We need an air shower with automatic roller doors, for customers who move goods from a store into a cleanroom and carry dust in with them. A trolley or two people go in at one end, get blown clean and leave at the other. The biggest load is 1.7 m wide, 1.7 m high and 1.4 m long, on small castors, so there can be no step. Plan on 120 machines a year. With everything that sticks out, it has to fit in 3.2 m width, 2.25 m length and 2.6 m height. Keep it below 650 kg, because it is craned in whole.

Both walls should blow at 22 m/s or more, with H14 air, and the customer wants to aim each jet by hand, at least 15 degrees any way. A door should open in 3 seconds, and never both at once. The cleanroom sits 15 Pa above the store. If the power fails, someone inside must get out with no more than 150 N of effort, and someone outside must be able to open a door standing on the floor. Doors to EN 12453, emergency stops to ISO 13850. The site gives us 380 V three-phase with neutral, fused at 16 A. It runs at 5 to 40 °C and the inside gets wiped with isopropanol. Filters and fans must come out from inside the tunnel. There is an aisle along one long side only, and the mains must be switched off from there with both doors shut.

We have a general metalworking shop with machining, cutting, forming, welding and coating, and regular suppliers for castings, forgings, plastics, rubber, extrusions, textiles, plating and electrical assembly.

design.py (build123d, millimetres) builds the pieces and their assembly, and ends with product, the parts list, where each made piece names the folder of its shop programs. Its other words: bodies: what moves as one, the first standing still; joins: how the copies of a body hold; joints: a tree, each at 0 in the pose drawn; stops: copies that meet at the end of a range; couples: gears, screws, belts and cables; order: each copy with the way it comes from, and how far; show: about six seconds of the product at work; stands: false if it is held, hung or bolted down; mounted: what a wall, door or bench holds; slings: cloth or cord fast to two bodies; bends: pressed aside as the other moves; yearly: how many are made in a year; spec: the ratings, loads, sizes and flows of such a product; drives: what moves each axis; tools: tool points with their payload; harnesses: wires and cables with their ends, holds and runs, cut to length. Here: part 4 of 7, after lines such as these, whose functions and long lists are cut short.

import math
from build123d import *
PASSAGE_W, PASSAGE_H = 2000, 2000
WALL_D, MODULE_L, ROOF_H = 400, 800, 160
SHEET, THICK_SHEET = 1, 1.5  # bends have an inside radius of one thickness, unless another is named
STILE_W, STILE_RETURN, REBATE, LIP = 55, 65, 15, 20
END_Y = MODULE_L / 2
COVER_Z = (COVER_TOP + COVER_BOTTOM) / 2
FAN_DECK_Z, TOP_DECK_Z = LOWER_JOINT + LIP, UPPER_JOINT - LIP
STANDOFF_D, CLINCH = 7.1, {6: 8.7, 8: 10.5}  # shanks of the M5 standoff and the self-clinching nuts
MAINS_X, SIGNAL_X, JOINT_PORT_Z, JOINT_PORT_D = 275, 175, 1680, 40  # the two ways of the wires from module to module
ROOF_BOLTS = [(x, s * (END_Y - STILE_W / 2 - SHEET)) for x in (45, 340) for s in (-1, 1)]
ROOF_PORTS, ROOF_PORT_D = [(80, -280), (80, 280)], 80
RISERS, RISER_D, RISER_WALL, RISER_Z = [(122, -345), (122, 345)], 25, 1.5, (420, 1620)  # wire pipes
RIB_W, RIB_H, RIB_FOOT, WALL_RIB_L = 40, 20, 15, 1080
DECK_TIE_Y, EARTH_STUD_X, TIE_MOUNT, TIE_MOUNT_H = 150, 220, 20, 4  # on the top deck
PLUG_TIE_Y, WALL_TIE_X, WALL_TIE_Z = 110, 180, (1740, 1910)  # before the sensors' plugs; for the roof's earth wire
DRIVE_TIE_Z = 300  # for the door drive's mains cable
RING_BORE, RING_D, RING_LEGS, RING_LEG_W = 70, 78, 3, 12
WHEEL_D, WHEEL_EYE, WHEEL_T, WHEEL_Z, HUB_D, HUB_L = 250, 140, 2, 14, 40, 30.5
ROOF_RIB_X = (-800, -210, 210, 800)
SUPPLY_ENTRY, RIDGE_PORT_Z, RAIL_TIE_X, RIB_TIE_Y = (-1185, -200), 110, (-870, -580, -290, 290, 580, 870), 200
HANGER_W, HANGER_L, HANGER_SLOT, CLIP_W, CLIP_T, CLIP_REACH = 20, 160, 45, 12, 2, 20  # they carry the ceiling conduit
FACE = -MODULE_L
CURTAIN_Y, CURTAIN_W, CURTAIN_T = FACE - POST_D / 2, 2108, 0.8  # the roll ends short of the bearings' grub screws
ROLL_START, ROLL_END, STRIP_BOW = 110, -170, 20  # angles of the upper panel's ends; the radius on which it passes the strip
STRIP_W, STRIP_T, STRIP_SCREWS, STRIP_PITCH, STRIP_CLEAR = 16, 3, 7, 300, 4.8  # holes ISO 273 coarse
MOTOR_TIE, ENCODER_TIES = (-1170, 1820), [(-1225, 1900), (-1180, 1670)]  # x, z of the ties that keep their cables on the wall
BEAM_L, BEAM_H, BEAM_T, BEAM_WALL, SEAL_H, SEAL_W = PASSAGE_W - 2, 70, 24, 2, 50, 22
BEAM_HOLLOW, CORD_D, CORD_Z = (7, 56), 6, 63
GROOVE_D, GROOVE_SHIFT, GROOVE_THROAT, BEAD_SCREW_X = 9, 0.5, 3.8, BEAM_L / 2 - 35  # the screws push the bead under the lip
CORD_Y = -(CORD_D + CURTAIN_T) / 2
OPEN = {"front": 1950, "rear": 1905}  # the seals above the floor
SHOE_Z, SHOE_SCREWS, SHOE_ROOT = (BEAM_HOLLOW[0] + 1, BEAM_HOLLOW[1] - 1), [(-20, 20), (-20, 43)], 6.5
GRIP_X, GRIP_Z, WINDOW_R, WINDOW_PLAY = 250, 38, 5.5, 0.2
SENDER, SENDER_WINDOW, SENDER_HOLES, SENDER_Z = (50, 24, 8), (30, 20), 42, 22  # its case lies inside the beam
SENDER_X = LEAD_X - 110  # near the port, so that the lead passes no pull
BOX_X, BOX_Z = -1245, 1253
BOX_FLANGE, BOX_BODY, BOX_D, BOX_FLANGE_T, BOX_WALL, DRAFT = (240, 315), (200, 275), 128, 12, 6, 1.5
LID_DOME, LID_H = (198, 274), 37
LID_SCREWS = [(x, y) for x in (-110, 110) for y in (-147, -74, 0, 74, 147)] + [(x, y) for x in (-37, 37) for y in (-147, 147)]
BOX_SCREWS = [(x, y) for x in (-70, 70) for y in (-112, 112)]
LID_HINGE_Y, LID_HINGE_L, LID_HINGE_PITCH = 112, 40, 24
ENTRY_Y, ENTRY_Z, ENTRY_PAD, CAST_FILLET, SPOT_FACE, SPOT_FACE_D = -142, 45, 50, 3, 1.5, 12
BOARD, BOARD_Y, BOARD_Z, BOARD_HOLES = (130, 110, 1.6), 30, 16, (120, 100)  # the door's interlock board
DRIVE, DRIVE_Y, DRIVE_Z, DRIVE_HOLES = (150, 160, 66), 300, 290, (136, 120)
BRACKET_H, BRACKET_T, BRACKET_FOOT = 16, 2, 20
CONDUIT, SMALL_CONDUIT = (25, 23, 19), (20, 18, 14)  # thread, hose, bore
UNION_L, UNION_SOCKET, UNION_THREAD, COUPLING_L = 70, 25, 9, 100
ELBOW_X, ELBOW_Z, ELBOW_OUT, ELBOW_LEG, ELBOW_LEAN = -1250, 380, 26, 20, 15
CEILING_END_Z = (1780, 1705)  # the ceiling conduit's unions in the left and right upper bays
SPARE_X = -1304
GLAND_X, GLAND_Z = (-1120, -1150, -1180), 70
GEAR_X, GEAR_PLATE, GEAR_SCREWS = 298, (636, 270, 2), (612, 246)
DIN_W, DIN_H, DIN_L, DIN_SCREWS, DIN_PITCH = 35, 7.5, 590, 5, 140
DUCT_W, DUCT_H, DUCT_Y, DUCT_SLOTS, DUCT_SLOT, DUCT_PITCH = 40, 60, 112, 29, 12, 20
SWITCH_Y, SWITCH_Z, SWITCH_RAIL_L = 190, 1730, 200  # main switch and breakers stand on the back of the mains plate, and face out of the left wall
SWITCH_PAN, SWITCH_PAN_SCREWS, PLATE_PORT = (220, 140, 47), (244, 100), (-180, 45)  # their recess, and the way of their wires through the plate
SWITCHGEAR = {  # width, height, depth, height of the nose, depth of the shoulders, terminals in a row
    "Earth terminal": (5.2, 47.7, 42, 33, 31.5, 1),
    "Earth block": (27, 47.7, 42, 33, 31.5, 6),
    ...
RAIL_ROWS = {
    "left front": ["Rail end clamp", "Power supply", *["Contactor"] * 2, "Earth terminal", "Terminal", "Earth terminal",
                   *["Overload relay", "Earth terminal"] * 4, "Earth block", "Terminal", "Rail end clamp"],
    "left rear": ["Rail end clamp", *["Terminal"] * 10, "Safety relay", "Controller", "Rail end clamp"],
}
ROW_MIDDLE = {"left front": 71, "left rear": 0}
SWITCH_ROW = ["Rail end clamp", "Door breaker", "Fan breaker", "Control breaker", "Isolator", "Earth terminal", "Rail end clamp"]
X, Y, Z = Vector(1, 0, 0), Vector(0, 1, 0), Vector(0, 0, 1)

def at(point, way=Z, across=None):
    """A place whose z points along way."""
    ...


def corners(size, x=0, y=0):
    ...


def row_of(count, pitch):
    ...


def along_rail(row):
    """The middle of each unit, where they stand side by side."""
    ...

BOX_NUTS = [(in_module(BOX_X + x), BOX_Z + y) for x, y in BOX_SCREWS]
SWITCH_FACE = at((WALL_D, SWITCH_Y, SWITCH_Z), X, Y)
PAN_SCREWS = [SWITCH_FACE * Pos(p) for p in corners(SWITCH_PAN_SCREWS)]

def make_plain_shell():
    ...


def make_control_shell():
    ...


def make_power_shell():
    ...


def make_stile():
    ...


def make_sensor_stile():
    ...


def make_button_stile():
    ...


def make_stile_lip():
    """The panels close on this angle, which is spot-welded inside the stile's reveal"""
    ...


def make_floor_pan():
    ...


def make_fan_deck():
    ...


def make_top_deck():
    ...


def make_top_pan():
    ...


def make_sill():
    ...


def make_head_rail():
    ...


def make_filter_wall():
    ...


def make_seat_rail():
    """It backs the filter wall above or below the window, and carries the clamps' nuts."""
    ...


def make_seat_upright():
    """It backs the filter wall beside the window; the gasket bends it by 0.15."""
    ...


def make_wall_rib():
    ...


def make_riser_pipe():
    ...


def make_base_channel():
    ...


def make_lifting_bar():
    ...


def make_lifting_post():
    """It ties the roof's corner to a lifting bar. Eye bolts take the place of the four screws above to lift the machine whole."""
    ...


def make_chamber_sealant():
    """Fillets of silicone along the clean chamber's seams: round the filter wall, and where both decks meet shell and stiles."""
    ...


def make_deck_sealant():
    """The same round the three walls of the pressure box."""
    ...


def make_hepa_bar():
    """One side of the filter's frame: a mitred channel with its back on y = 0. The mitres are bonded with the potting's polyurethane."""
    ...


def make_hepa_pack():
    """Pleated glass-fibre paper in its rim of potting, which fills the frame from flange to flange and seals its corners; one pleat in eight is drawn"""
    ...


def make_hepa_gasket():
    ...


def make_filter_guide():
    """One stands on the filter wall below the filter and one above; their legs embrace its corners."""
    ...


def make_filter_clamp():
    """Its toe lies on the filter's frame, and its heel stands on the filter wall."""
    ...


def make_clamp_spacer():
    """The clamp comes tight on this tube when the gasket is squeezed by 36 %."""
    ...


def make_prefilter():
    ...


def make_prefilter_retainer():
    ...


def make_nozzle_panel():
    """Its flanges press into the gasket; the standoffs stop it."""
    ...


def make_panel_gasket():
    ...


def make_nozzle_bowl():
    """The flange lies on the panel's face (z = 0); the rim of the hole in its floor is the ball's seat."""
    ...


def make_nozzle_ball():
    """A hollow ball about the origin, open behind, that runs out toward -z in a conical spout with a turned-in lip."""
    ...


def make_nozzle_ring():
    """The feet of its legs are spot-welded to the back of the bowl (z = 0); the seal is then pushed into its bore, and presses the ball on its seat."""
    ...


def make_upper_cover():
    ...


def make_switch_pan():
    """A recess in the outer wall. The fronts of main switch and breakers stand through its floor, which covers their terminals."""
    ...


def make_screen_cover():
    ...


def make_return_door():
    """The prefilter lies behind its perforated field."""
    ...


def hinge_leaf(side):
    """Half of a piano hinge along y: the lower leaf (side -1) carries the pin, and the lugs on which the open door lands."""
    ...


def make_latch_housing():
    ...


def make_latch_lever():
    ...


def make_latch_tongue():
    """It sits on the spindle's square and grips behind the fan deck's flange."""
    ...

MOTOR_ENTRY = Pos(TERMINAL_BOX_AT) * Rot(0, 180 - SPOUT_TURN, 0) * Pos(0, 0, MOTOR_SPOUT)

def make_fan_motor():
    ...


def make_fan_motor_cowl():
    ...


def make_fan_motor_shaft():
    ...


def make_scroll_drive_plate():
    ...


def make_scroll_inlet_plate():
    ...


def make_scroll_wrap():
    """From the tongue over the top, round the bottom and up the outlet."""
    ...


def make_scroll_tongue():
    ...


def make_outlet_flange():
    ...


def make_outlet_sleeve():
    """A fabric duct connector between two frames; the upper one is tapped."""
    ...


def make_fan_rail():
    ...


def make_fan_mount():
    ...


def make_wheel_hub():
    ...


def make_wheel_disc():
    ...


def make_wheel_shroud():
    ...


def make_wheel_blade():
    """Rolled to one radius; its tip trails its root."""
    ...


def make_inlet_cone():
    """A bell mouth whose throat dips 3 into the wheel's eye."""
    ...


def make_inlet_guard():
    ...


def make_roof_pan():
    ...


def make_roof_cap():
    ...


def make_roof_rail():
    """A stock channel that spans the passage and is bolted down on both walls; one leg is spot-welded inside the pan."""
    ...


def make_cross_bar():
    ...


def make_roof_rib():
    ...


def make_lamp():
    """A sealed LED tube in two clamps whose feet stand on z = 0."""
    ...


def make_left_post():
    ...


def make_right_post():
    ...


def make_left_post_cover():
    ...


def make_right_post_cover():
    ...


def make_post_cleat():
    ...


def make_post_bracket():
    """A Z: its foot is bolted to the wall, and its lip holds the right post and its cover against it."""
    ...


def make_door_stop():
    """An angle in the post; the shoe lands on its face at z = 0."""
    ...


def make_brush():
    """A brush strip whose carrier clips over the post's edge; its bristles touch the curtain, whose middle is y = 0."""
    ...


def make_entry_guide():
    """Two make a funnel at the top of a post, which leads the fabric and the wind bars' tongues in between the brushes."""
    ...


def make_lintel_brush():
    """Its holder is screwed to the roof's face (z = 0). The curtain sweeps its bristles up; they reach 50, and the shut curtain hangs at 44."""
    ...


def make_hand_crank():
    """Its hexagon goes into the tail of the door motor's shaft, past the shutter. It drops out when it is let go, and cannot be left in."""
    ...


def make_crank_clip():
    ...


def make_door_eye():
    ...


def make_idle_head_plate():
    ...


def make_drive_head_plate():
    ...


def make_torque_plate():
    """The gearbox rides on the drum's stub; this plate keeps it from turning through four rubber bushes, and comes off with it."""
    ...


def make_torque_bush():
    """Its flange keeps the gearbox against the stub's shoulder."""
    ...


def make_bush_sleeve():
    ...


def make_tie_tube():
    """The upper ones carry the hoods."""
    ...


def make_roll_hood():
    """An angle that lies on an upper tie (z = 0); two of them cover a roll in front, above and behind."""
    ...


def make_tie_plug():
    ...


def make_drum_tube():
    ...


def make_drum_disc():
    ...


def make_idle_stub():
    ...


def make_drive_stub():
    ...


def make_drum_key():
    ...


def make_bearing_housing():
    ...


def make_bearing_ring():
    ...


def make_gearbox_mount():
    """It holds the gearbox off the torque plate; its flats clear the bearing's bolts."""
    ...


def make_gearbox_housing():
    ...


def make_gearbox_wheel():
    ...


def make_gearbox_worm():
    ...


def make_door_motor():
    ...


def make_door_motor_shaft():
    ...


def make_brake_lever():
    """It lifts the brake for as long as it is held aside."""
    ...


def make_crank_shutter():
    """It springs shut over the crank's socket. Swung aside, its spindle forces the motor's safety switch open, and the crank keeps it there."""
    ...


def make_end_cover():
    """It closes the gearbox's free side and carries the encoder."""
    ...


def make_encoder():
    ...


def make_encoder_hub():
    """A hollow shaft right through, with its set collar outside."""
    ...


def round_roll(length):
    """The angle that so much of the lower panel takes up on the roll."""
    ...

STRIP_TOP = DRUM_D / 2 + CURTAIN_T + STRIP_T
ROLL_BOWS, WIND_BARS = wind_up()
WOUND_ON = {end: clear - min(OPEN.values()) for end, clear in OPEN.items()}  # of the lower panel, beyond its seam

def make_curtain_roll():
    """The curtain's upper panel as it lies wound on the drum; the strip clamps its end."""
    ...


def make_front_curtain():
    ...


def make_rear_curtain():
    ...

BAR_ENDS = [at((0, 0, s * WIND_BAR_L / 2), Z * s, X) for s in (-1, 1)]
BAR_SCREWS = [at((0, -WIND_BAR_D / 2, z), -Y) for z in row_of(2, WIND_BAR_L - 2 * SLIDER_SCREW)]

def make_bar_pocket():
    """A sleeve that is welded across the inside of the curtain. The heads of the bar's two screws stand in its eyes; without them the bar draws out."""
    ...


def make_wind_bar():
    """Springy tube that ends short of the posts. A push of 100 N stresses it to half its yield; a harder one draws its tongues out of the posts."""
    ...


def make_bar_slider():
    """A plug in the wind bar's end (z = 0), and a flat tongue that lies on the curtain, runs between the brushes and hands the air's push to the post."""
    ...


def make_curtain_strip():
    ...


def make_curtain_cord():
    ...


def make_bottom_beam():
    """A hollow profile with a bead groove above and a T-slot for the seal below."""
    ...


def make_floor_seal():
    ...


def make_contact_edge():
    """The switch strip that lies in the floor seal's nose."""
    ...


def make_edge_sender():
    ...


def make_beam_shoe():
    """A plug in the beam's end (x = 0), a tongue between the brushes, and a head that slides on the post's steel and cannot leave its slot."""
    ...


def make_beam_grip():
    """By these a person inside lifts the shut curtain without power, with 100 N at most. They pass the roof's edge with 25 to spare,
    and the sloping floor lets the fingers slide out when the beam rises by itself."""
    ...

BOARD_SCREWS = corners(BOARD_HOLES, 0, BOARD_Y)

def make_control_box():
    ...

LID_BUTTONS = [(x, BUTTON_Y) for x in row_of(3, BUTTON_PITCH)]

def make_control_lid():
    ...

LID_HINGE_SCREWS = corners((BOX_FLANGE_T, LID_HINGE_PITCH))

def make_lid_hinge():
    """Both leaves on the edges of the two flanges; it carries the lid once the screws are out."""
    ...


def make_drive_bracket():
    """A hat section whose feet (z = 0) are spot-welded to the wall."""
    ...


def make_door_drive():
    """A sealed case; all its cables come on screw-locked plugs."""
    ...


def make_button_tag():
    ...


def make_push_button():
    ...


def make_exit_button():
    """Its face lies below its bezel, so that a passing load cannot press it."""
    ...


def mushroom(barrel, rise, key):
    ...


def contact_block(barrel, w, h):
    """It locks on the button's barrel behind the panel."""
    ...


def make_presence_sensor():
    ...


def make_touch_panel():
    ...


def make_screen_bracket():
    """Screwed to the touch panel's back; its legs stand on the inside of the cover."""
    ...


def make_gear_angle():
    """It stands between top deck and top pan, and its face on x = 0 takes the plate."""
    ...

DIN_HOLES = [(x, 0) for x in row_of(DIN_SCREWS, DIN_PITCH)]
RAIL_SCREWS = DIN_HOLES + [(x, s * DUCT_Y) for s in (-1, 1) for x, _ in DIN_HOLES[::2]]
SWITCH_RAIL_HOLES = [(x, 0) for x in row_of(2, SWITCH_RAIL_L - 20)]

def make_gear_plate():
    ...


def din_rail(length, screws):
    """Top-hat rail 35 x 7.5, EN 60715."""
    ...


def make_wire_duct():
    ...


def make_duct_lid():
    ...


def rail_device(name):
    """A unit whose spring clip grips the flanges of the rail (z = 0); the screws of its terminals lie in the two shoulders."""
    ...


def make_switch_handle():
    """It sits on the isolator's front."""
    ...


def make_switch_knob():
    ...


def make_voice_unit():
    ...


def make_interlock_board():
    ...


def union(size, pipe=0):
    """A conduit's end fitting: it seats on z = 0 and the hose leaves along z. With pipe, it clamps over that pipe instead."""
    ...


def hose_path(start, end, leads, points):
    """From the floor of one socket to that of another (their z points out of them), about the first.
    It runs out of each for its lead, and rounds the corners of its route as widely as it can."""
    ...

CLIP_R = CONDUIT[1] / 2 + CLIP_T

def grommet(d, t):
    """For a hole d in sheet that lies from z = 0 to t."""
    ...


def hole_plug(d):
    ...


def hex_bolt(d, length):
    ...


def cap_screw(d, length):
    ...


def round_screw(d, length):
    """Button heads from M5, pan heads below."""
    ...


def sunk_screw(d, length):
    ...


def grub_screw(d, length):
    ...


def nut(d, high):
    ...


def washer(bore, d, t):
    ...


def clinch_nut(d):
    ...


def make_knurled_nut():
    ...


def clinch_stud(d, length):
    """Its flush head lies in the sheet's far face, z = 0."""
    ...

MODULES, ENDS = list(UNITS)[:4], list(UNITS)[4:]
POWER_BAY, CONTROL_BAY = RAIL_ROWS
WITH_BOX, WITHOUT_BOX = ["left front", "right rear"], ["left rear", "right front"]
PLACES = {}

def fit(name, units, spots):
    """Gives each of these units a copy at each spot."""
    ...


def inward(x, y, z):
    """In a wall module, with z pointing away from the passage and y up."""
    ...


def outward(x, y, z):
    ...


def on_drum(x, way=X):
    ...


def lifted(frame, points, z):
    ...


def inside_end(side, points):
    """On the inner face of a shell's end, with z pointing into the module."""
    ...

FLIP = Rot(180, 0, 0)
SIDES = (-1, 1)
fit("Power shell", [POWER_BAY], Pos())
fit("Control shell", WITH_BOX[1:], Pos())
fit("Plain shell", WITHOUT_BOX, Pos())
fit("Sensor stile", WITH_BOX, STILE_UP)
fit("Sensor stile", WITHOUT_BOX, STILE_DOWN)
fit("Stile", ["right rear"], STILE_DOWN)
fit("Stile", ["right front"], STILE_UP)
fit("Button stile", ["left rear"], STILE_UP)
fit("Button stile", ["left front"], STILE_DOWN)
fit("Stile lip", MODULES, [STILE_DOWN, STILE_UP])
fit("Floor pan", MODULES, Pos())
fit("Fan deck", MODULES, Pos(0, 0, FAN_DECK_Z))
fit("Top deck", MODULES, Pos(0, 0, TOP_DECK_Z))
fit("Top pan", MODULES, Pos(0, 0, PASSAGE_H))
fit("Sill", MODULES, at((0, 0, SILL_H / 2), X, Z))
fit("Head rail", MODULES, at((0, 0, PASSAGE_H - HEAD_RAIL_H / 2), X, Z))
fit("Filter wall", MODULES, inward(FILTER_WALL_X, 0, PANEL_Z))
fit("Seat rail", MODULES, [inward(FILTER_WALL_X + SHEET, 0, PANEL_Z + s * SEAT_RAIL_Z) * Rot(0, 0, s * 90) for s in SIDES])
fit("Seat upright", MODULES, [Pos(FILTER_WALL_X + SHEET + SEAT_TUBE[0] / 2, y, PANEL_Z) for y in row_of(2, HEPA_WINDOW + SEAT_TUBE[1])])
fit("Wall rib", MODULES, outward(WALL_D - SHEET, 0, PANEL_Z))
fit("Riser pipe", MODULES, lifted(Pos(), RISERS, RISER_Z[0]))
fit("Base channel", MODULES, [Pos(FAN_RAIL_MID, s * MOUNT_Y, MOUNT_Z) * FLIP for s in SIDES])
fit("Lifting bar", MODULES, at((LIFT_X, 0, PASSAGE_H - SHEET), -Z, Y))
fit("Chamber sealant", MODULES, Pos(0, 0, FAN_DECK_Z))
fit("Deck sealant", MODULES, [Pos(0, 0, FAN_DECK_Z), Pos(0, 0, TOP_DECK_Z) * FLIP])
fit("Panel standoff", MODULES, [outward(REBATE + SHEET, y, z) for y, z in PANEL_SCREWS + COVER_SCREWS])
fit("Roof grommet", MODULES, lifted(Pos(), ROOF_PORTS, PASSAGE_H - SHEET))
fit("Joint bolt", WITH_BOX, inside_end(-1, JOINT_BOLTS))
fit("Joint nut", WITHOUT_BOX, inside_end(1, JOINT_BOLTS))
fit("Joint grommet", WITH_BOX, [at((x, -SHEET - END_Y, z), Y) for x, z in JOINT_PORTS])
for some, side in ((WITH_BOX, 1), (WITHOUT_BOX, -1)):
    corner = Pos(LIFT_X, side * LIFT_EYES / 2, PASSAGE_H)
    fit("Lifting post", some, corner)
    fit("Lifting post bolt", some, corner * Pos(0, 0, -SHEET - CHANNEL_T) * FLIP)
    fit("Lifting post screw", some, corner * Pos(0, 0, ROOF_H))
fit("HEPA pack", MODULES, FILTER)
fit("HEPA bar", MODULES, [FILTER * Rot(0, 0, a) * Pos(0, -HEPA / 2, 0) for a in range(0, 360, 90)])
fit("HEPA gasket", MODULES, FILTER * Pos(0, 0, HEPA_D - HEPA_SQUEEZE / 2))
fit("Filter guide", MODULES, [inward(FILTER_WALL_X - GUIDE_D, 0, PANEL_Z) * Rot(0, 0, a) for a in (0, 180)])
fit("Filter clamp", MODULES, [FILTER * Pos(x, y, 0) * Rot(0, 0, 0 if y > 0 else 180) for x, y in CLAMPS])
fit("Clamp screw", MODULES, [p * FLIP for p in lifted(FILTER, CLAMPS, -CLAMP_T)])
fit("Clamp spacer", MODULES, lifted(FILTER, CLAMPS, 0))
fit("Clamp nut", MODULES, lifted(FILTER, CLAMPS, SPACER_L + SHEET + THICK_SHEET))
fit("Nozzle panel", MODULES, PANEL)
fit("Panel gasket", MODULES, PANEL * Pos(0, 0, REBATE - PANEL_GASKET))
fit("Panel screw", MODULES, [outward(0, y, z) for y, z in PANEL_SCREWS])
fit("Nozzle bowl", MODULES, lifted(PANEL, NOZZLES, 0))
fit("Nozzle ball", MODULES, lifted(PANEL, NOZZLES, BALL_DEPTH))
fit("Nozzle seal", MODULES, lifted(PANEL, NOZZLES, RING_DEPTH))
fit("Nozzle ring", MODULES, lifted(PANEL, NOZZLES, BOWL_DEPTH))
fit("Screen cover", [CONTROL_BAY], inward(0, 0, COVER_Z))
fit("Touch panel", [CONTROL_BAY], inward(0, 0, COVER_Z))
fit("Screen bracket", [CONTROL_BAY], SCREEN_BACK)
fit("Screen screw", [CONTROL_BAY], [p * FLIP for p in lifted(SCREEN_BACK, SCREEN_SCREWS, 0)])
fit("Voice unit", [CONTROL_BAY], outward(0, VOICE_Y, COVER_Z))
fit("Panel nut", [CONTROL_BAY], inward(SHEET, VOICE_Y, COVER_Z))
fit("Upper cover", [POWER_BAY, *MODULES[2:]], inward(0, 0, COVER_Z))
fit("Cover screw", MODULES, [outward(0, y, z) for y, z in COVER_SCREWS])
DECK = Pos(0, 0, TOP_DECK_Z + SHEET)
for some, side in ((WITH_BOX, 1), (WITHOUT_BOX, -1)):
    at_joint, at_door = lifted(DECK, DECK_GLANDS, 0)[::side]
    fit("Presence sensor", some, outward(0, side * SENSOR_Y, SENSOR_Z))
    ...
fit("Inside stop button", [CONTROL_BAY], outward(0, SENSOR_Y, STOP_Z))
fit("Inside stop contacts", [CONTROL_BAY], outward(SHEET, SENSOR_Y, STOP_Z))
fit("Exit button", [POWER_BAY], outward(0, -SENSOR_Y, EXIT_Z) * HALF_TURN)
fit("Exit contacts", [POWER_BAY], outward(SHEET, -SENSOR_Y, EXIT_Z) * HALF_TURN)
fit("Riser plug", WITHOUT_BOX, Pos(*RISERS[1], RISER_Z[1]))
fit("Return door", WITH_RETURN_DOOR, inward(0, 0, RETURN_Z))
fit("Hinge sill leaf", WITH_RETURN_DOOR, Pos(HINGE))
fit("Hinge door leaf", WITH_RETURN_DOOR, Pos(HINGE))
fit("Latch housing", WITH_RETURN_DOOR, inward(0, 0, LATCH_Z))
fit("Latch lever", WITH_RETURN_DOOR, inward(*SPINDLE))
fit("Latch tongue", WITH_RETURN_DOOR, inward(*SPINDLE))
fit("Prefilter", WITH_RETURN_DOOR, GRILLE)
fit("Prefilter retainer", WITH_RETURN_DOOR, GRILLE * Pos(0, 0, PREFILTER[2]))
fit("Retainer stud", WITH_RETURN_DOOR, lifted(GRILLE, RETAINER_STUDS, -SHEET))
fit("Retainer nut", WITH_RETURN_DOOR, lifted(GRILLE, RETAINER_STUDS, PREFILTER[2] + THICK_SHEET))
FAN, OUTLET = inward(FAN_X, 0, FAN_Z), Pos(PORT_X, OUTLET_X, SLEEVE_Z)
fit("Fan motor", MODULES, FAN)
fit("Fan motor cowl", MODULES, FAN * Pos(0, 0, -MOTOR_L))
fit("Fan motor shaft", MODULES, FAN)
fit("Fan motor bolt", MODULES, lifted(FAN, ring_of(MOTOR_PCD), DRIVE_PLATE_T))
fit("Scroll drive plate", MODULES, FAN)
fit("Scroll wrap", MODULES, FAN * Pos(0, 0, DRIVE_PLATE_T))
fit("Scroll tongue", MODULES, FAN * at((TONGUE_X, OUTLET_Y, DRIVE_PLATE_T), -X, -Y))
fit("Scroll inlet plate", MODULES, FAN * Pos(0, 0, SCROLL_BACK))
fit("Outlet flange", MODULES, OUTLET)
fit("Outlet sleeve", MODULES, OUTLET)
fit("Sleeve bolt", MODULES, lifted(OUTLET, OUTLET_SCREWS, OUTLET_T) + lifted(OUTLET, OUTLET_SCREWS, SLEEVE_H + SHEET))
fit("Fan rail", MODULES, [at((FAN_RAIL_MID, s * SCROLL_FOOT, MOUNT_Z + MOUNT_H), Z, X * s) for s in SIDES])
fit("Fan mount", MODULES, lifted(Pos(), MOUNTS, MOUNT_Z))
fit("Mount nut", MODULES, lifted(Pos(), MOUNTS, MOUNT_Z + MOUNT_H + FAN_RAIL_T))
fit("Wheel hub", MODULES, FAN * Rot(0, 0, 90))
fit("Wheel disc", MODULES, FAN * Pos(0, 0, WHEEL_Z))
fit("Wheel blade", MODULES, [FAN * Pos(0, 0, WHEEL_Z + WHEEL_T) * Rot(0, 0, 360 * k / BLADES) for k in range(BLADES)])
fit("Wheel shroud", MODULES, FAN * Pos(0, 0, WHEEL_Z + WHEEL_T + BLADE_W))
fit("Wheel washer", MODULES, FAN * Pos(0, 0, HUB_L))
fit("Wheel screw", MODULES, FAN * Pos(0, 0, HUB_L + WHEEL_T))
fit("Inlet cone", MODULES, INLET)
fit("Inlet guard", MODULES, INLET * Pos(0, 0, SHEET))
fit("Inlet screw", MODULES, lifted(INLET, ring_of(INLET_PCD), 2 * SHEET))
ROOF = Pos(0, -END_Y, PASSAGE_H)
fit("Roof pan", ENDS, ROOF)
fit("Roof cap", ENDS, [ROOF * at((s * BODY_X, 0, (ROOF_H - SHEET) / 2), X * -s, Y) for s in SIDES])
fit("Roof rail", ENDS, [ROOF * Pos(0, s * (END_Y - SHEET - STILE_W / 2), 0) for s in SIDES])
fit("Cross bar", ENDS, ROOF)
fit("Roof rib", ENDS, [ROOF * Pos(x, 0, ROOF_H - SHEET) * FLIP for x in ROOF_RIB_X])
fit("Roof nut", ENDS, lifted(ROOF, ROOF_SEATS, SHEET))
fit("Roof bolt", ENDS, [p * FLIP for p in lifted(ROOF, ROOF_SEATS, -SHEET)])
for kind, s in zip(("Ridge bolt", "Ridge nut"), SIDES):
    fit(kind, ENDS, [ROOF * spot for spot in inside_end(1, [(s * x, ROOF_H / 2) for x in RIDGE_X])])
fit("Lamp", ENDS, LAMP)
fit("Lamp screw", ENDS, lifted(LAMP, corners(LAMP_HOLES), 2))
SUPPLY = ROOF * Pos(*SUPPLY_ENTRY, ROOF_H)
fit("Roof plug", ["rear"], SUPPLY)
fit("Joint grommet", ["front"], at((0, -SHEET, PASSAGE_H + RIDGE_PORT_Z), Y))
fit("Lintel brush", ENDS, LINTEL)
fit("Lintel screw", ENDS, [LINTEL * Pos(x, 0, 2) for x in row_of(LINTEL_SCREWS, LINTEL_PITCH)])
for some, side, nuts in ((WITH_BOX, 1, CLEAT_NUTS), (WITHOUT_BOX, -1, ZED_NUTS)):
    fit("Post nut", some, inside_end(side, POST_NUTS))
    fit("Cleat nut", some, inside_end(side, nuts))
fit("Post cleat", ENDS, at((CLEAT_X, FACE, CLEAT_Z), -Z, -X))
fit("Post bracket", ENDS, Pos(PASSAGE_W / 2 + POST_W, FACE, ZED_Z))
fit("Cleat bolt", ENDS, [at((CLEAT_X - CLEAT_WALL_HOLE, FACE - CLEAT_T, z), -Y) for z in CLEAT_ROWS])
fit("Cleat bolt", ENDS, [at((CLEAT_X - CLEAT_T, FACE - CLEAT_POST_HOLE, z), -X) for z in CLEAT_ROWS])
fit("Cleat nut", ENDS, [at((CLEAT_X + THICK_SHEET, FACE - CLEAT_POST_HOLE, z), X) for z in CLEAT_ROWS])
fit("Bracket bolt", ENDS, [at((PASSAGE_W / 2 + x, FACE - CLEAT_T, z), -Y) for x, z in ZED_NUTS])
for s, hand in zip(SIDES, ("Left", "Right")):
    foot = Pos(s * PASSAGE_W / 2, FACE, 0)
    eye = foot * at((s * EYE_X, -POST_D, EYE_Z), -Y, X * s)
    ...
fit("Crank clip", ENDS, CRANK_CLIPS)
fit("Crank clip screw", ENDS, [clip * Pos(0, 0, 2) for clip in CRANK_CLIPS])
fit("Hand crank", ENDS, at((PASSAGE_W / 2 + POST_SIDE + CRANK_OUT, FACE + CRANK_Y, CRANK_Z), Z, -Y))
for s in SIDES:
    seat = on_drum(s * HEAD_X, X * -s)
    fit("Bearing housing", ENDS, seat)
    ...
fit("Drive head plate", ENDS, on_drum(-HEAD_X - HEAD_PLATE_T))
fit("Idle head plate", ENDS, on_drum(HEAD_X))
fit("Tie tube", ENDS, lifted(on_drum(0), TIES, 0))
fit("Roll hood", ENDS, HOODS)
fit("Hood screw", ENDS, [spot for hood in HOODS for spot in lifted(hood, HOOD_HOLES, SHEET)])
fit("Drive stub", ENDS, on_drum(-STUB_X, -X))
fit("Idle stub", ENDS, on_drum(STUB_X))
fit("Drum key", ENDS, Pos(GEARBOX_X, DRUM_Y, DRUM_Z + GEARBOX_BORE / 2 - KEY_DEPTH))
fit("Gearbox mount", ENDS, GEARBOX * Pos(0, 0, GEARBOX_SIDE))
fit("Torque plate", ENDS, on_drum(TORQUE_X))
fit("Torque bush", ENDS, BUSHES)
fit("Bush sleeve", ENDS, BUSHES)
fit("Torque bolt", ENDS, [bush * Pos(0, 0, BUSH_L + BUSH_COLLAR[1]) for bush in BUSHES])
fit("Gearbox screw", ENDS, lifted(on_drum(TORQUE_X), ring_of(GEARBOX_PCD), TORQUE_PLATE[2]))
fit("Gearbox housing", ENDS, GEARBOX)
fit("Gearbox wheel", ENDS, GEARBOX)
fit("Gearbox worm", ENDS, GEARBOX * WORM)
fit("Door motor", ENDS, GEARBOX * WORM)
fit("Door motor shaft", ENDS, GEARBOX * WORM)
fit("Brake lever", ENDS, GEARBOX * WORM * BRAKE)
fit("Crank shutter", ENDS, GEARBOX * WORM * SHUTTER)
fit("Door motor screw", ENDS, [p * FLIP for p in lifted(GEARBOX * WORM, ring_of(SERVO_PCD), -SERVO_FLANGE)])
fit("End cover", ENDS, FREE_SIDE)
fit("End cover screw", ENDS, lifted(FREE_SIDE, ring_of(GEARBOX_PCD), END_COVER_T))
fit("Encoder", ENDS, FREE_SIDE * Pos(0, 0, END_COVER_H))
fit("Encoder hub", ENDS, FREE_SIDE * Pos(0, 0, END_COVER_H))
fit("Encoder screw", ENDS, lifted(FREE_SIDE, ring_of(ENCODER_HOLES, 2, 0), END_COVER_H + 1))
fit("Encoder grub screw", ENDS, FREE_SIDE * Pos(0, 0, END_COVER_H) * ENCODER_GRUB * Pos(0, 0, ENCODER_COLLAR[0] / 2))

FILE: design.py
# Curtains
for end in ENDS:
    roll = on_drum(0) * Rot(0, 0, round_roll(WOUND_ON[end]) - ROLL_END)
    strip = roll * at((0, STRIP_TOP, 0), Y, Z)
    fit("Drum tube", [end], roll)
    fit("Curtain roll", [end], roll)
    fit("Curtain strip", [end], strip)
    fit("Strip screw", [end], [strip * Pos(x, 0, 0) for x in row_of(STRIP_SCREWS, STRIP_PITCH)])
    fit("Bar pocket", [end], [roll * bar for bar in WIND_BARS])
    fit("Wind bar", [end], [roll * bar for bar in WIND_BARS])
    fit("Bar slider", [end], [roll * bar * spot for bar in WIND_BARS for spot in BAR_ENDS])
    fit("Slider screw", [end], [roll * bar * spot for bar in WIND_BARS for spot in BAR_SCREWS])
    sole = Pos(0, CURTAIN_Y, OPEN[end] + SEAL_H)
    beam, sender = sole * at((0, 0, 0), X, Y), sole * at((SENDER_X, BEAM_T / 2, SENDER_Z), Y, X)
    fit(f"{end.title()} curtain", [end], on_drum(0))
    fit("Bottom beam", [end], beam)
    fit("Curtain cord", [end], beam * Pos(CORD_Y, CORD_Z, 0))
    fit("Bead screw", [end], [sole * at((s * BEAD_SCREW_X, CURTAIN_T / 2 + 10, CORD_Z), Y) for s in SIDES])
    fit("Floor seal", [end], beam)
    fit("Contact edge", [end], beam * Pos(0, SEAL_W / 2 - SEAL_H, 0))
    fit("Edge sender", [end], sender)
    fit("Sender screw", [end], [sender * Pos(x, 0, SHEET) for x in row_of(2, SENDER_HOLES)])
    fit("Beam shoe", [end], [sole * at((s * BEAM_L / 2, 0, 0), Z, X * s) for s in SIDES])
    fit("Shoe screw", [end], [sole * at((s * (BEAM_L / 2 + x), BEAM_T / 2, z), Y) for s in SIDES for x, z in SHOE_SCREWS])
    fit("Beam grip", [end], [sole * at((s * GRIP_X, BEAM_T / 2, GRIP_Z), Y, -X) for s in SIDES])

# Control boxes
BOX = at((BOX_X, FACE, BOX_Z), -Y, X)
LID = BOX * Pos(0, 0, BOX_D)
BUTTONS = lifted(LID, LID_BUTTONS, LID_H)
LID_HINGES = [LID * at((BOX_FLANGE[0] / 2, s * LID_HINGE_Y, 0), X, Z) for s in SIDES]
fit("Control box", ENDS, BOX)
fit("Box screw", ENDS, lifted(BOX, BOX_SCREWS, BOX_WALL))
fit("Box nut", WITH_BOX, inside_end(1, BOX_NUTS))
fit("Interlock board", ENDS, BOX * Pos(0, BOARD_Y, BOARD_Z))
fit("Board screw", ENDS, lifted(BOX, BOARD_SCREWS, BOARD_Z + BOARD[2]))
fit("Control lid", ENDS, LID)
fit("Lid screw", ENDS, lifted(LID, LID_SCREWS, BOX_FLANGE_T - SPOT_FACE))
fit("Lid hinge", ENDS, LID_HINGES)
fit("Lid hinge screw", ENDS, [spot for hinge in LID_HINGES for spot in lifted(hinge, LID_HINGE_SCREWS, 3)])
fit("Button tag", ENDS, BUTTONS)
for kind, spot in zip(("Close", "Stop", "Open"), BUTTONS):
    fit(f"{kind} button", ENDS, spot * Pos(0, 0, SHEET))
    fit(f"{kind} contacts", ENDS, spot * Pos(0, 0, -BOX_WALL))

# Switchgear
GEAR = outward(GEAR_X, 0, COVER_Z)
DUCTS = [GEAR * Pos(0, s * DUCT_Y, 0) for s in SIDES]
fit("Gear angle", RAIL_ROWS, [Pos(GEAR_X + GEAR_PLATE[2], y, COVER_Z) for y in row_of(2, GEAR_SCREWS[0])])
fit("Gear plate", RAIL_ROWS, GEAR)
fit("Gear plate screw", RAIL_ROWS, lifted(GEAR, corners(GEAR_SCREWS), 0))
fit("DIN rail", RAIL_ROWS, GEAR)
fit("Wire duct", RAIL_ROWS, DUCTS)
fit("Duct lid", RAIL_ROWS, [duct * Pos(0, 0, DUCT_H) for duct in DUCTS])
fit("Rail screw", RAIL_ROWS, lifted(GEAR, RAIL_SCREWS, 1))
SWITCH_RAIL = inward(GEAR_X + GEAR_PLATE[2], SWITCH_Y, SWITCH_Z)
fit("Switch rail", [POWER_BAY], SWITCH_RAIL)
fit("Rail screw", [POWER_BAY], lifted(SWITCH_RAIL, SWITCH_RAIL_HOLES, 1))
fit("Plate grommet", [POWER_BAY], GEAR * Pos(*PLATE_PORT, -GEAR_PLATE[2]))
for kind, x in zip(SWITCH_ROW, along_rail(SWITCH_ROW)):
    spot = SWITCH_RAIL * Pos(x + SWITCHGEAR["Earth terminal"][0] / 2, 0, DIN_H)
    fit(kind, [POWER_BAY], spot)
    if kind == "Isolator":
        fit("Switch handle", [POWER_BAY], spot * Pos(0, 0, SWITCHGEAR[kind][2]))
        fit("Switch knob", [POWER_BAY], spot * Pos(0, 0, SWITCHGEAR[kind][2]))
fit("Switch pan", [POWER_BAY], SWITCH_FACE * Pos(0, 0, -SWITCH_PAN[2]))
fit("Pan screw", [POWER_BAY], [screw * Pos(0, 0, SHEET) for screw in PAN_SCREWS])
fit("Pan nut", [POWER_BAY], [screw * Pos(0, 0, -SHEET) * FLIP for screw in PAN_SCREWS])
for u, row in RAIL_ROWS.items():
    for kind, x in zip(row, along_rail(row)):
        fit(kind, [u], GEAR * Pos(ROW_MIDDLE[u] + x, 0, DIN_H))
DRIVE_SEAT = outward(WALL_D - SHEET - BRACKET_H, DRIVE_Y, DRIVE_Z)
fit("Drive bracket", WITH_BOX, DRIVE_SEAT * Pos(0, 0, -BRACKET_H))
fit("Door drive", WITH_BOX, DRIVE_SEAT)
fit("Drive screw", WITH_BOX, lifted(DRIVE_SEAT, corners(DRIVE_HOLES), 3))

# Earth studs and tie mounts
for kind, some, stud in (("Earth stud", MODULES, Pos(EARTH_STUD_X, 0, TOP_DECK_Z)),
                         ("Roof stud", WITHOUT_BOX, Pos(WALL_TIE_X, ROOF_BOLTS[0][1], PASSAGE_H + SHEET))):
    fit(kind, some, stud)
    fit("Earth nut", some, stud * Pos(0, 0, 2))  # the ring lug lies under it
LANE_ENDS = [(MAINS_X, 1), (MAINS_X, -1), (SIGNAL_X, 1), (SIGNAL_X, -1)]
DECK_TIES = dict(zip(MODULES, (LANE_ENDS[1:], LANE_ENDS[:3], LANE_ENDS[:3], LANE_ENDS)))  # where a cable passes
for u, ties in DECK_TIES.items():
    fit("Tie mount", [u], [DECK * Pos(x, s * DECK_TIE_Y) for x, s in ties])
fit("Wall tie mount", WITHOUT_BOX, [at((WALL_TIE_X, SHEET - END_Y, z), Y, -X) for z in WALL_TIE_Z])
fit("Wall tie mount", WITH_BOX, at((RISERS[1][0], END_Y - SHEET, DRIVE_TIE_Z), -Y, X))
fit("Door tie mount", ENDS, [at((x, FACE, z), -Y, -X) for x, z in (*ENCODER_TIES, MOTOR_TIE)])
fit("Tie mount", ENDS, ROOF * Pos(ROOF_RIB_X[2], RIB_TIE_Y, ROOF_H - SHEET - RIB_H) * FLIP)
fit("Tie mount", ["rear"], [ROOF * at((x, END_Y - SHEET - STILE_W / 2, SHEET), Z, Y) for x in RAIL_TIE_X])

# Conduits
SOCKET = Pos(0, 0, UNION_L - UNION_SOCKET)
BOX_ENTRY = BOX * at((0, ENTRY_Y, ENTRY_Z), -Y)
ELBOW = at((ELBOW_X, FACE, ELBOW_Z), -Y, X) * Rot(0, 0, ELBOW_LEAN)
ELBOW_MOUTH = ELBOW * at((0, ELBOW_LEG, ELBOW_OUT), Y)
SUPPLY_END = Pos(-1304, FACE - 22, 1968)
RISER_FOOT = Pos(*RISERS[0], RISER_Z[0]) * FLIP
CEILING_ENDS = [Pos(s * (PASSAGE_W / 2 + RISERS[1][0]), RISERS[1][1] - END_Y, z) for s, z in zip(SIDES, CEILING_END_Z)]
COUPLINGS = [at((551, -200, 1968), X), at((-225, -200, 2012), X)]
COUPLING_SOCKET = Pos(0, 0, COUPLING_L / 2 - UNION_SOCKET)

HOSES = {  # size, its two sockets, the leads out of them, the corners of its route
    "Box conduit": (CONDUIT, BOX_ENTRY * SOCKET, ELBOW_MOUTH * SOCKET, (170, 75), [(-1419, -845, 712), (-1419, -843, 626)]),
    "Supply conduit": (CONDUIT, SUPPLY * SOCKET, SUPPLY_END * SOCKET, (90, 150), [(-1212, -725, 2288)]),
    "Right ceiling conduit": (CONDUIT, CEILING_ENDS[1] * SOCKET, COUPLINGS[0] * COUPLING_SOCKET, (70, 65), [(1085, -110, 2036), (910, -200, 2036)]),
    "Middle ceiling conduit": (CONDUIT, COUPLINGS[0] * FLIP * COUPLING_SOCKET, COUPLINGS[1] * COUPLING_SOCKET, (130, 50), [(110, -200, 2034), (-60, -200, 2034)]),
    "Left ceiling conduit": (CONDUIT, COUPLINGS[1] * FLIP * COUPLING_SOCKET, CEILING_ENDS[0] * SOCKET, (300, 60), [(-910, -200, 2036), (-1080, -115, 2036)]),
    "Fan conduit": (SMALL_CONDUIT, FAN * MOTOR_ENTRY * SOCKET, RISER_FOOT * SOCKET, (80, 275), [(48, 128, 100), (112, -40, 100)]),
}
fit("Box union", ENDS, [BOX_ENTRY, ELBOW_MOUTH])
fit("Conduit elbow", ENDS, ELBOW)
fit("Elbow nut", ENDS, ELBOW * Pos(0, 0, -SHEET) * FLIP)
fit("Supply union", ["front"], SUPPLY)
fit("Supply gland", ["front"], SUPPLY_END)
fit("Supply nut", ["front"], SUPPLY * Pos(0, 0, -SHEET) * FLIP)
fit("Conduit bracket", ["front"], CEILING_ENDS)
fit("Ceiling union", ["front"], CEILING_ENDS)
fit("Ceiling nut", ["front"], [end * Pos(0, 0, -BRACKET_T) * FLIP for end in CEILING_ENDS])
fit("Conduit coupling", ["front"], COUPLINGS)
fit("Motor union", MODULES, FAN * MOTOR_ENTRY)
fit("Foot union", MODULES, RISER_FOOT)
for kind, (_, start, *_) in HOSES.items():
    fit(kind, {"Box conduit": ENDS, "Fan conduit": MODULES}.get(kind, ["front"]), start)
HUNG_AT = [("Right ceiling conduit", 630), ("Middle ceiling conduit", 250), ("Left ceiling conduit", 80), ("Left ceiling conduit", 470)]  # along each
for kind, along in HUNG_AT:
    line = HOSES[kind][1] * hose_path(*HOSES[kind][1:])
    clip = at(line @ (along / line.length), -Y, -(line % (along / line.length))) * Pos(0, CLIP_REACH, -CLIP_R)
    fit("Conduit hanger", ["front"], Pos(clip.position.X, clip.position.Y, PASSAGE_H + ROOF_H - SHEET))
    fit("Conduit clip", ["front"], clip)
    fit("Clip bolt", ["front"], clip * Pos(0, 0, CLIP_T))
    fit("Clip nut", ["front"], clip * Pos(0, 0, -THICK_SHEET) * FLIP)
fit("Spare plug", ENDS, at((SPARE_X, FACE, ELBOW_Z), -Y))
fit("Signal gland", ENDS, [at((x, FACE, GLAND_Z), -Y) for x in GLAND_X[:2]])
fit("Motor gland", ENDS, at((GLAND_X[2], FACE, GLAND_Z), -Y))
fit("Gland nut", ENDS, [at((x, FACE + SHEET, GLAND_Z), Y) for x in GLAND_X])


def placed(name, piece):
    return [place * piece for _, place in PLACES[name]]


if __name__ == "__main__":
    assembly = Compound(children=[
        *placed("Control shell", make_control_shell()),  # Control shell
        *placed("Power shell", make_power_shell()),  # Power shell
        *placed("Plain shell", make_plain_shell()),  # Plain shell
        *placed("Sensor stile", make_sensor_stile()),  # Sensor stile
        *placed("Stile", make_stile()),  # Stile
        *placed("Button stile", make_button_stile()),  # Button stile
        *placed("Stile lip", make_stile_lip()),  # Stile lip
        *placed("Sill", make_sill()),  # Sill
        *placed("Head rail", make_head_rail()),  # Head rail
        *placed("Floor pan", make_floor_pan()),  # Floor pan
        *placed("Fan deck", make_fan_deck()),  # Fan deck
        *placed("Top deck", make_top_deck()),  # Top deck
        *placed("Top pan", make_top_pan()),  # Top pan
        *placed("Filter wall", make_filter_wall()),  # Filter wall
        *placed("Seat rail", make_seat_rail()),  # Seat rail
        *placed("Seat upright", make_seat_upright()),  # Seat upright
        *placed("Wall rib", make_wall_rib()),  # Wall rib
        *placed("Riser pipe", make_riser_pipe()),  # Riser pipe
        *placed("Base channel", make_base_channel()),  # Base channel
        *placed("Lifting bar", make_lifting_bar()),  # Lifting bar
        *placed("Lifting post", make_lifting_post()),  # Lifting post
        *placed("Lifting post bolt", hex_bolt(10, 25)),  # Lifting post bolt
        *placed("Lifting post screw", round_screw(12, 20)),  # Lifting post screw
        *placed("Chamber sealant", make_chamber_sealant()),  # Chamber sealant
        *placed("Deck sealant", make_deck_sealant()),  # Deck sealant
        *placed("Gear angle", make_gear_angle()),  # Gear angle
        *placed("Panel standoff", washer(5, STANDOFF_D, 15)),  # Panel standoff
        *placed("Joint bolt", hex_bolt(8, 16)),  # Joint bolt
        *placed("Joint nut", clinch_nut(8)),  # Joint nut
        *placed("Roof grommet", grommet(ROOF_PORT_D, SHEET)),  # Roof grommet
        *placed("Joint grommet", grommet(JOINT_PORT_D, 2 * SHEET)),  # Joint grommet
        *placed("HEPA pack", make_hepa_pack()),  # HEPA pack
        *placed("HEPA bar", make_hepa_bar()),  # HEPA bar
        *placed("HEPA gasket", make_hepa_gasket()),  # HEPA gasket
        *placed("Filter guide", make_filter_guide()),  # Filter guide
        *placed("Filter clamp", make_filter_clamp()),  # Filter clamp
        *placed("Clamp spacer", make_clamp_spacer()),  # Clamp spacer
        *placed("Clamp screw", cap_screw(6, 100)),  # Clamp screw
        *placed("Clamp nut", clinch_nut(6)),  # Clamp nut
        *placed("Nozzle panel", make_nozzle_panel()),  # Nozzle panel
        *placed("Panel gasket", make_panel_gasket()),  # Panel gasket
        *placed("Panel screw", round_screw(5, 10)),  # Panel screw
        *placed("Nozzle bowl", make_nozzle_bowl()),  # Nozzle bowl
        *placed("Nozzle ball", make_nozzle_ball()),  # Nozzle ball
        *placed("Nozzle seal", grommet(RING_BORE, SHEET)),  # Nozzle seal
        *placed("Nozzle ring", make_nozzle_ring()),  # Nozzle ring
        *placed("Screen cover", make_screen_cover()),  # Screen cover
        *placed("Upper cover", make_upper_cover()),  # Upper cover
        *placed("Cover screw", round_screw(5, 10)),  # Cover screw
        *placed("Touch panel", make_touch_panel()),  # Touch panel
        *placed("Screen bracket", make_screen_bracket()),  # Screen bracket
        *placed("Screen screw", round_screw(4, 8)),  # Screen screw
        *placed("Voice unit", make_voice_unit()),  # Voice unit
        *placed("Switch handle", make_switch_handle()),  # Switch handle
        *placed("Switch knob", make_switch_knob()),  # Switch knob
        *placed("Switch pan", make_switch_pan()),  # Switch pan
        *placed("Pan screw", round_screw(6, 10)),  # Pan screw
        *placed("Pan nut", clinch_nut(6)),  # Pan nut
        *placed("Panel nut", nut(22, 6)),  # Panel nut
        *placed("Presence sensor", make_presence_sensor()),  # Presence sensor
        *placed("Sensor nut", nut(18, 4)),  # Sensor nut
        *placed("Inside stop button", mushroom(16, 22, SHEET)),  # Inside stop button
        *placed("Inside stop contacts", contact_block(16, 24, 24)),  # Inside stop contacts
        *placed("Exit button", make_exit_button()),  # Exit button
        *placed("Exit contacts", contact_block(16, 24, 24)),  # Exit contacts
        *placed("Return door", make_return_door()),  # Return door
        *placed("Hinge sill leaf", hinge_leaf(-1)),  # Hinge sill leaf
        *placed("Hinge door leaf", hinge_leaf(1)),  # Hinge door leaf
        *placed("Latch housing", make_latch_housing()),  # Latch housing
        *placed("Latch lever", make_latch_lever()),  # Latch lever
        *placed("Latch tongue", make_latch_tongue()),  # Latch tongue
        *placed("Prefilter", make_prefilter()),  # Prefilter
        *placed("Prefilter retainer", make_prefilter_retainer()),  # Prefilter retainer
        *placed("Retainer stud", clinch_stud(5, 30)),  # Retainer stud
        *placed("Retainer nut", make_knurled_nut()),  # Retainer nut
        *placed("Fan motor", make_fan_motor()),  # Fan motor
        *placed("Fan motor cowl", make_fan_motor_cowl()),  # Fan motor cowl
        *placed("Fan motor shaft", make_fan_motor_shaft()),  # Fan motor shaft
        *placed("Fan motor bolt", hex_bolt(6, 12)),  # Fan motor bolt
        *placed("Scroll drive plate", make_scroll_drive_plate()),  # Scroll drive plate
        *placed("Scroll wrap", make_scroll_wrap()),  # Scroll wrap
        *placed("Scroll tongue", make_scroll_tongue()),  # Scroll tongue
        *placed("Scroll inlet plate", make_scroll_inlet_plate()),  # Scroll inlet plate
        *placed("Outlet flange", make_outlet_flange()),  # Outlet flange
        *placed("Fan rail", make_fan_rail()),  # Fan rail
        *placed("Outlet sleeve", make_outlet_sleeve()),  # Outlet sleeve
        *placed("Sleeve bolt", hex_bolt(5, 10)),  # Sleeve bolt
        *placed("Fan mount", make_fan_mount()),  # Fan mount
        *placed("Mount nut", nut(6, 7)),  # Mount nut
        *placed("Wheel hub", make_wheel_hub()),  # Wheel hub
        *placed("Wheel disc", make_wheel_disc()),  # Wheel disc
        *placed("Wheel blade", make_wheel_blade()),  # Wheel blade
        *placed("Wheel shroud", make_wheel_shroud()),  # Wheel shroud
        *placed("Inlet cone", make_inlet_cone()),  # Inlet cone
        *placed("Wheel washer", washer(5.3, 20, WHEEL_T)),  # Wheel washer
        *placed("Wheel screw", cap_screw(5, 12)),  # Wheel screw
        *placed("Inlet guard", make_inlet_guard()),  # Inlet guard
        *placed("Inlet screw", round_screw(4, 8)),  # Inlet screw
        *placed("Roof pan", make_roof_pan()),  # Roof pan
        *placed("Roof cap", make_roof_cap()),  # Roof cap
        *placed("Roof rib", make_roof_rib()),  # Roof rib
        *placed("Roof rail", make_roof_rail()),  # Roof rail
        *placed("Cross bar", make_cross_bar()),  # Cross bar
        *placed("Roof nut", clinch_nut(6)),  # Roof nut
        *placed("Roof bolt", hex_bolt(6, 12)),  # Roof bolt
        *placed("Ridge bolt", hex_bolt(8, 16)),  # Ridge bolt
        *placed("Ridge nut", clinch_nut(8)),  # Ridge nut
        *placed("Lamp", make_lamp()),  # Lamp
        *placed("Lamp screw", round_screw(4.2, 9.5)),  # Lamp screw
        *placed("Roof plug", hole_plug(CONDUIT[0] + 0.4)),  # Roof plug
        *placed("Left post", make_left_post()),  # Left post
        *placed("Right post", make_right_post()),  # Right post
        *placed("Left post cover", make_left_post_cover()),  # Left post cover
        *placed("Right post cover", make_right_post_cover()),  # Right post cover
        *placed("Door stop", make_door_stop()),  # Door stop
        *placed("Post cleat", make_post_cleat()),  # Post cleat
        *placed("Post bracket", make_post_bracket()),  # Post bracket
        *placed("Bracket bolt", hex_bolt(6, 12)),  # Bracket bolt
        *placed("Post bolt", hex_bolt(8, 16)),  # Post bolt
        *placed("Post nut", clinch_nut(8)),  # Post nut
        *placed("Post screw", round_screw(4.2, 9.5)),  # Post screw
        *placed("Cleat bolt", hex_bolt(6, 12)),  # Cleat bolt
        *placed("Cleat nut", clinch_nut(6)),  # Cleat nut
        *placed("Tail screw", round_screw(8, 10)),  # Tail screw
        *placed("Hand crank", make_hand_crank()),  # Hand crank
        *placed("Crank clip", make_crank_clip()),  # Crank clip
        *placed("Crank clip screw", round_screw(2.9, 6.5)),  # Crank clip screw
        *placed("Inner brush", make_brush()),  # Inner brush
        *placed("Outer brush", make_brush()),  # Outer brush
        *placed("Entry guide", make_entry_guide()),  # Entry guide
        *placed("Guide screw", round_screw(4.2, 9.5)),  # Guide screw
        *placed("Lintel brush", make_lintel_brush()),  # Lintel brush
        *placed("Lintel screw", round_screw(4.2, 9.5)),  # Lintel screw
        *placed("Door eye", make_door_eye()),  # Door eye
        *placed("Eye reflector", make_door_eye()),  # Eye reflector
        *placed("Eye screw", round_screw(4.2, 22)),  # Eye screw
        *placed("Drive head plate", make_drive_head_plate()),  # Drive head plate
        *placed("Idle head plate", make_idle_head_plate()),  # Idle head plate
        *placed("Tie tube", make_tie_tube()),  # Tie tube
        *placed("Tie plug", make_tie_plug()),  # Tie plug
        *placed("Tie screw", round_screw(8, 16)),  # Tie screw
        *placed("Roll hood", make_roll_hood()),  # Roll hood
        *placed("Hood screw", round_screw(4.2, 9.5)),  # Hood screw
        *placed("Bearing housing", make_bearing_housing()),  # Bearing housing
        *placed("Bearing ring", make_bearing_ring()),  # Bearing ring
        *placed("Bearing grub screw", grub_screw(6, 5)),  # Bearing grub screw
        *placed("Bearing bolt", hex_bolt(10, 30)),  # Bearing bolt
        *placed("Bearing nut", nut(10, 8.4)),  # Bearing nut
        *placed("Drum tube", make_drum_tube()),  # Drum tube
        *placed("Drum disc", make_drum_disc()),  # Drum disc
        *placed("Drive stub", make_drive_stub()),  # Drive stub
        *placed("Idle stub", make_idle_stub()),  # Idle stub
        *placed("Drum key", make_drum_key()),  # Drum key
        *placed("Gearbox mount", make_gearbox_mount()),  # Gearbox mount
        *placed("Torque plate", make_torque_plate()),  # Torque plate
        *placed("Torque bush", make_torque_bush()),  # Torque bush
        *placed("Bush sleeve", make_bush_sleeve()),  # Bush sleeve
        *placed("Torque bolt", hex_bolt(6, 20)),  # Torque bolt
        *placed("Gearbox screw", sunk_screw(6, 55)),  # Gearbox screw
        *placed("Gearbox housing", make_gearbox_housing()),  # Gearbox housing
        *placed("Gearbox wheel", make_gearbox_wheel()),  # Gearbox wheel
        *placed("Gearbox worm", make_gearbox_worm()),  # Gearbox worm
        *placed("Door motor", make_door_motor()),  # Door motor
        *placed("Door motor shaft", make_door_motor_shaft()),  # Door motor shaft
        *placed("Brake lever", make_brake_lever()),  # Brake lever
        *placed("Crank shutter", make_crank_shutter()),  # Crank shutter
        *placed("Door motor screw", cap_screw(6, 16)),  # Door motor screw
        *placed("End cover", make_end_cover()),  # End cover
        *placed("End cover screw", round_screw(6, 16)),  # End cover screw
        *placed("Encoder", make_encoder()),  # Encoder
        *placed("Encoder hub", make_encoder_hub()),  # Encoder hub
        *placed("Encoder screw", round_screw(3, 6)),  # Encoder screw
        *placed("Encoder grub screw", grub_screw(3, 6)),  # Encoder grub screw
        *placed("Curtain roll", make_curtain_roll()),  # Curtain roll
        *placed("Front curtain", make_front_curtain()),  # Front curtain
        *placed("Rear curtain", make_rear_curtain()),  # Rear curtain
        *placed("Bar pocket", make_bar_pocket()),  # Bar pocket
        *placed("Wind bar", make_wind_bar()),  # Wind bar
        *placed("Bar slider", make_bar_slider()),  # Bar slider
        *placed("Slider screw", round_screw(2.9, 9.5)),  # Slider screw
        *placed("Curtain strip", make_curtain_strip()),  # Curtain strip
        *placed("Strip screw", sunk_screw(4, 8)),  # Strip screw
        *placed("Curtain cord", make_curtain_cord()),  # Curtain cord
        *placed("Bottom beam", make_bottom_beam()),  # Bottom beam
        *placed("Bead screw", grub_screw(4, 10)),  # Bead screw
        *placed("Beam grip", make_beam_grip()),  # Beam grip
        *placed("Floor seal", make_floor_seal()),  # Floor seal
        *placed("Contact edge", make_contact_edge()),  # Contact edge
        *placed("Edge sender", make_edge_sender()),  # Edge sender
        *placed("Sender screw", round_screw(2.9, 6.5)),  # Sender screw
        *placed("Beam shoe", make_beam_shoe()),  # Beam shoe
        *placed("Shoe screw", round_screw(4.2, 16)),  # Shoe screw
        *placed("Control box", make_control_box()),  # Control box
        *placed("Control lid", make_control_lid()),  # Control lid
        *placed("Box screw", cap_screw(6, 12)),  # Box screw
        *placed("Box nut", clinch_nut(6)),  # Box nut
        *placed("Lid screw", cap_screw(6, 22)),  # Lid screw
        *placed("Drive bracket", make_drive_bracket()),  # Drive bracket
        *placed("Door drive", make_door_drive()),  # Door drive
        *placed("Drive screw", round_screw(4.2, 13)),  # Drive screw
        *placed("Lid hinge", make_lid_hinge()),  # Lid hinge
        *placed("Lid hinge screw", round_screw(4, 10)),  # Lid hinge screw
        *placed("Button tag", make_button_tag()),  # Button tag
        *placed("Close button", make_push_button()),  # Close button
        *placed("Stop button", mushroom(22, 32, 3)),  # Stop button
        *placed("Open button", make_push_button()),  # Open button
        *placed("Close contacts", contact_block(22, 30, 40)),  # Close contacts
        *placed("Stop contacts", contact_block(22, 30, 40)),  # Stop contacts
        *placed("Open contacts", contact_block(22, 30, 40)),  # Open contacts
        *placed("Gear plate", make_gear_plate()),  # Gear plate
        *placed("Gear plate screw", round_screw(6, 10)),  # Gear plate screw
        *placed("Rail screw", round_screw(4, 6)),  # Rail screw
        *placed("DIN rail", din_rail(DIN_L, DIN_HOLES)),  # DIN rail

        *placed("Switch rail", din_rail(SWITCH_RAIL_L, SWITCH_RAIL_HOLES)),  # Switch rail
        *placed("Plate grommet", grommet(JOINT_PORT_D, GEAR_PLATE[2])),  # Plate grommet
        *placed("Rail end clamp", rail_device("Rail end clamp")),  # Rail end clamp
        *placed("Wire duct", make_wire_duct()),  # Wire duct
        *placed("Duct lid", make_duct_lid()),  # Duct lid
        *placed("Interlock board", make_interlock_board()),  # Interlock board
        *placed("Board screw", round_screw(3, 8)),  # Board screw
        *placed("Earth terminal", rail_device("Earth terminal")),  # Earth terminal
        *placed("Earth block", rail_device("Earth block")),  # Earth block
        *placed("Isolator", rail_device("Isolator")),  # Isolator
        *placed("Fan breaker", rail_device("Fan breaker")),  # Fan breaker
        *placed("Door breaker", rail_device("Door breaker")),  # Door breaker
        *placed("Control breaker", rail_device("Control breaker")),  # Control breaker
        *placed("Power supply", rail_device("Power supply")),  # Power supply
        *placed("Safety relay", rail_device("Safety relay")),  # Safety relay
        *placed("Controller", rail_device("Controller")),  # Controller
        *placed("Contactor", rail_device("Contactor")),  # Contactor
        *placed("Overload relay", rail_device("Overload relay")),  # Overload relay
        *placed("Terminal", rail_device("Terminal")),  # Terminal
        *placed("Box union", union(CONDUIT)),  # Box union
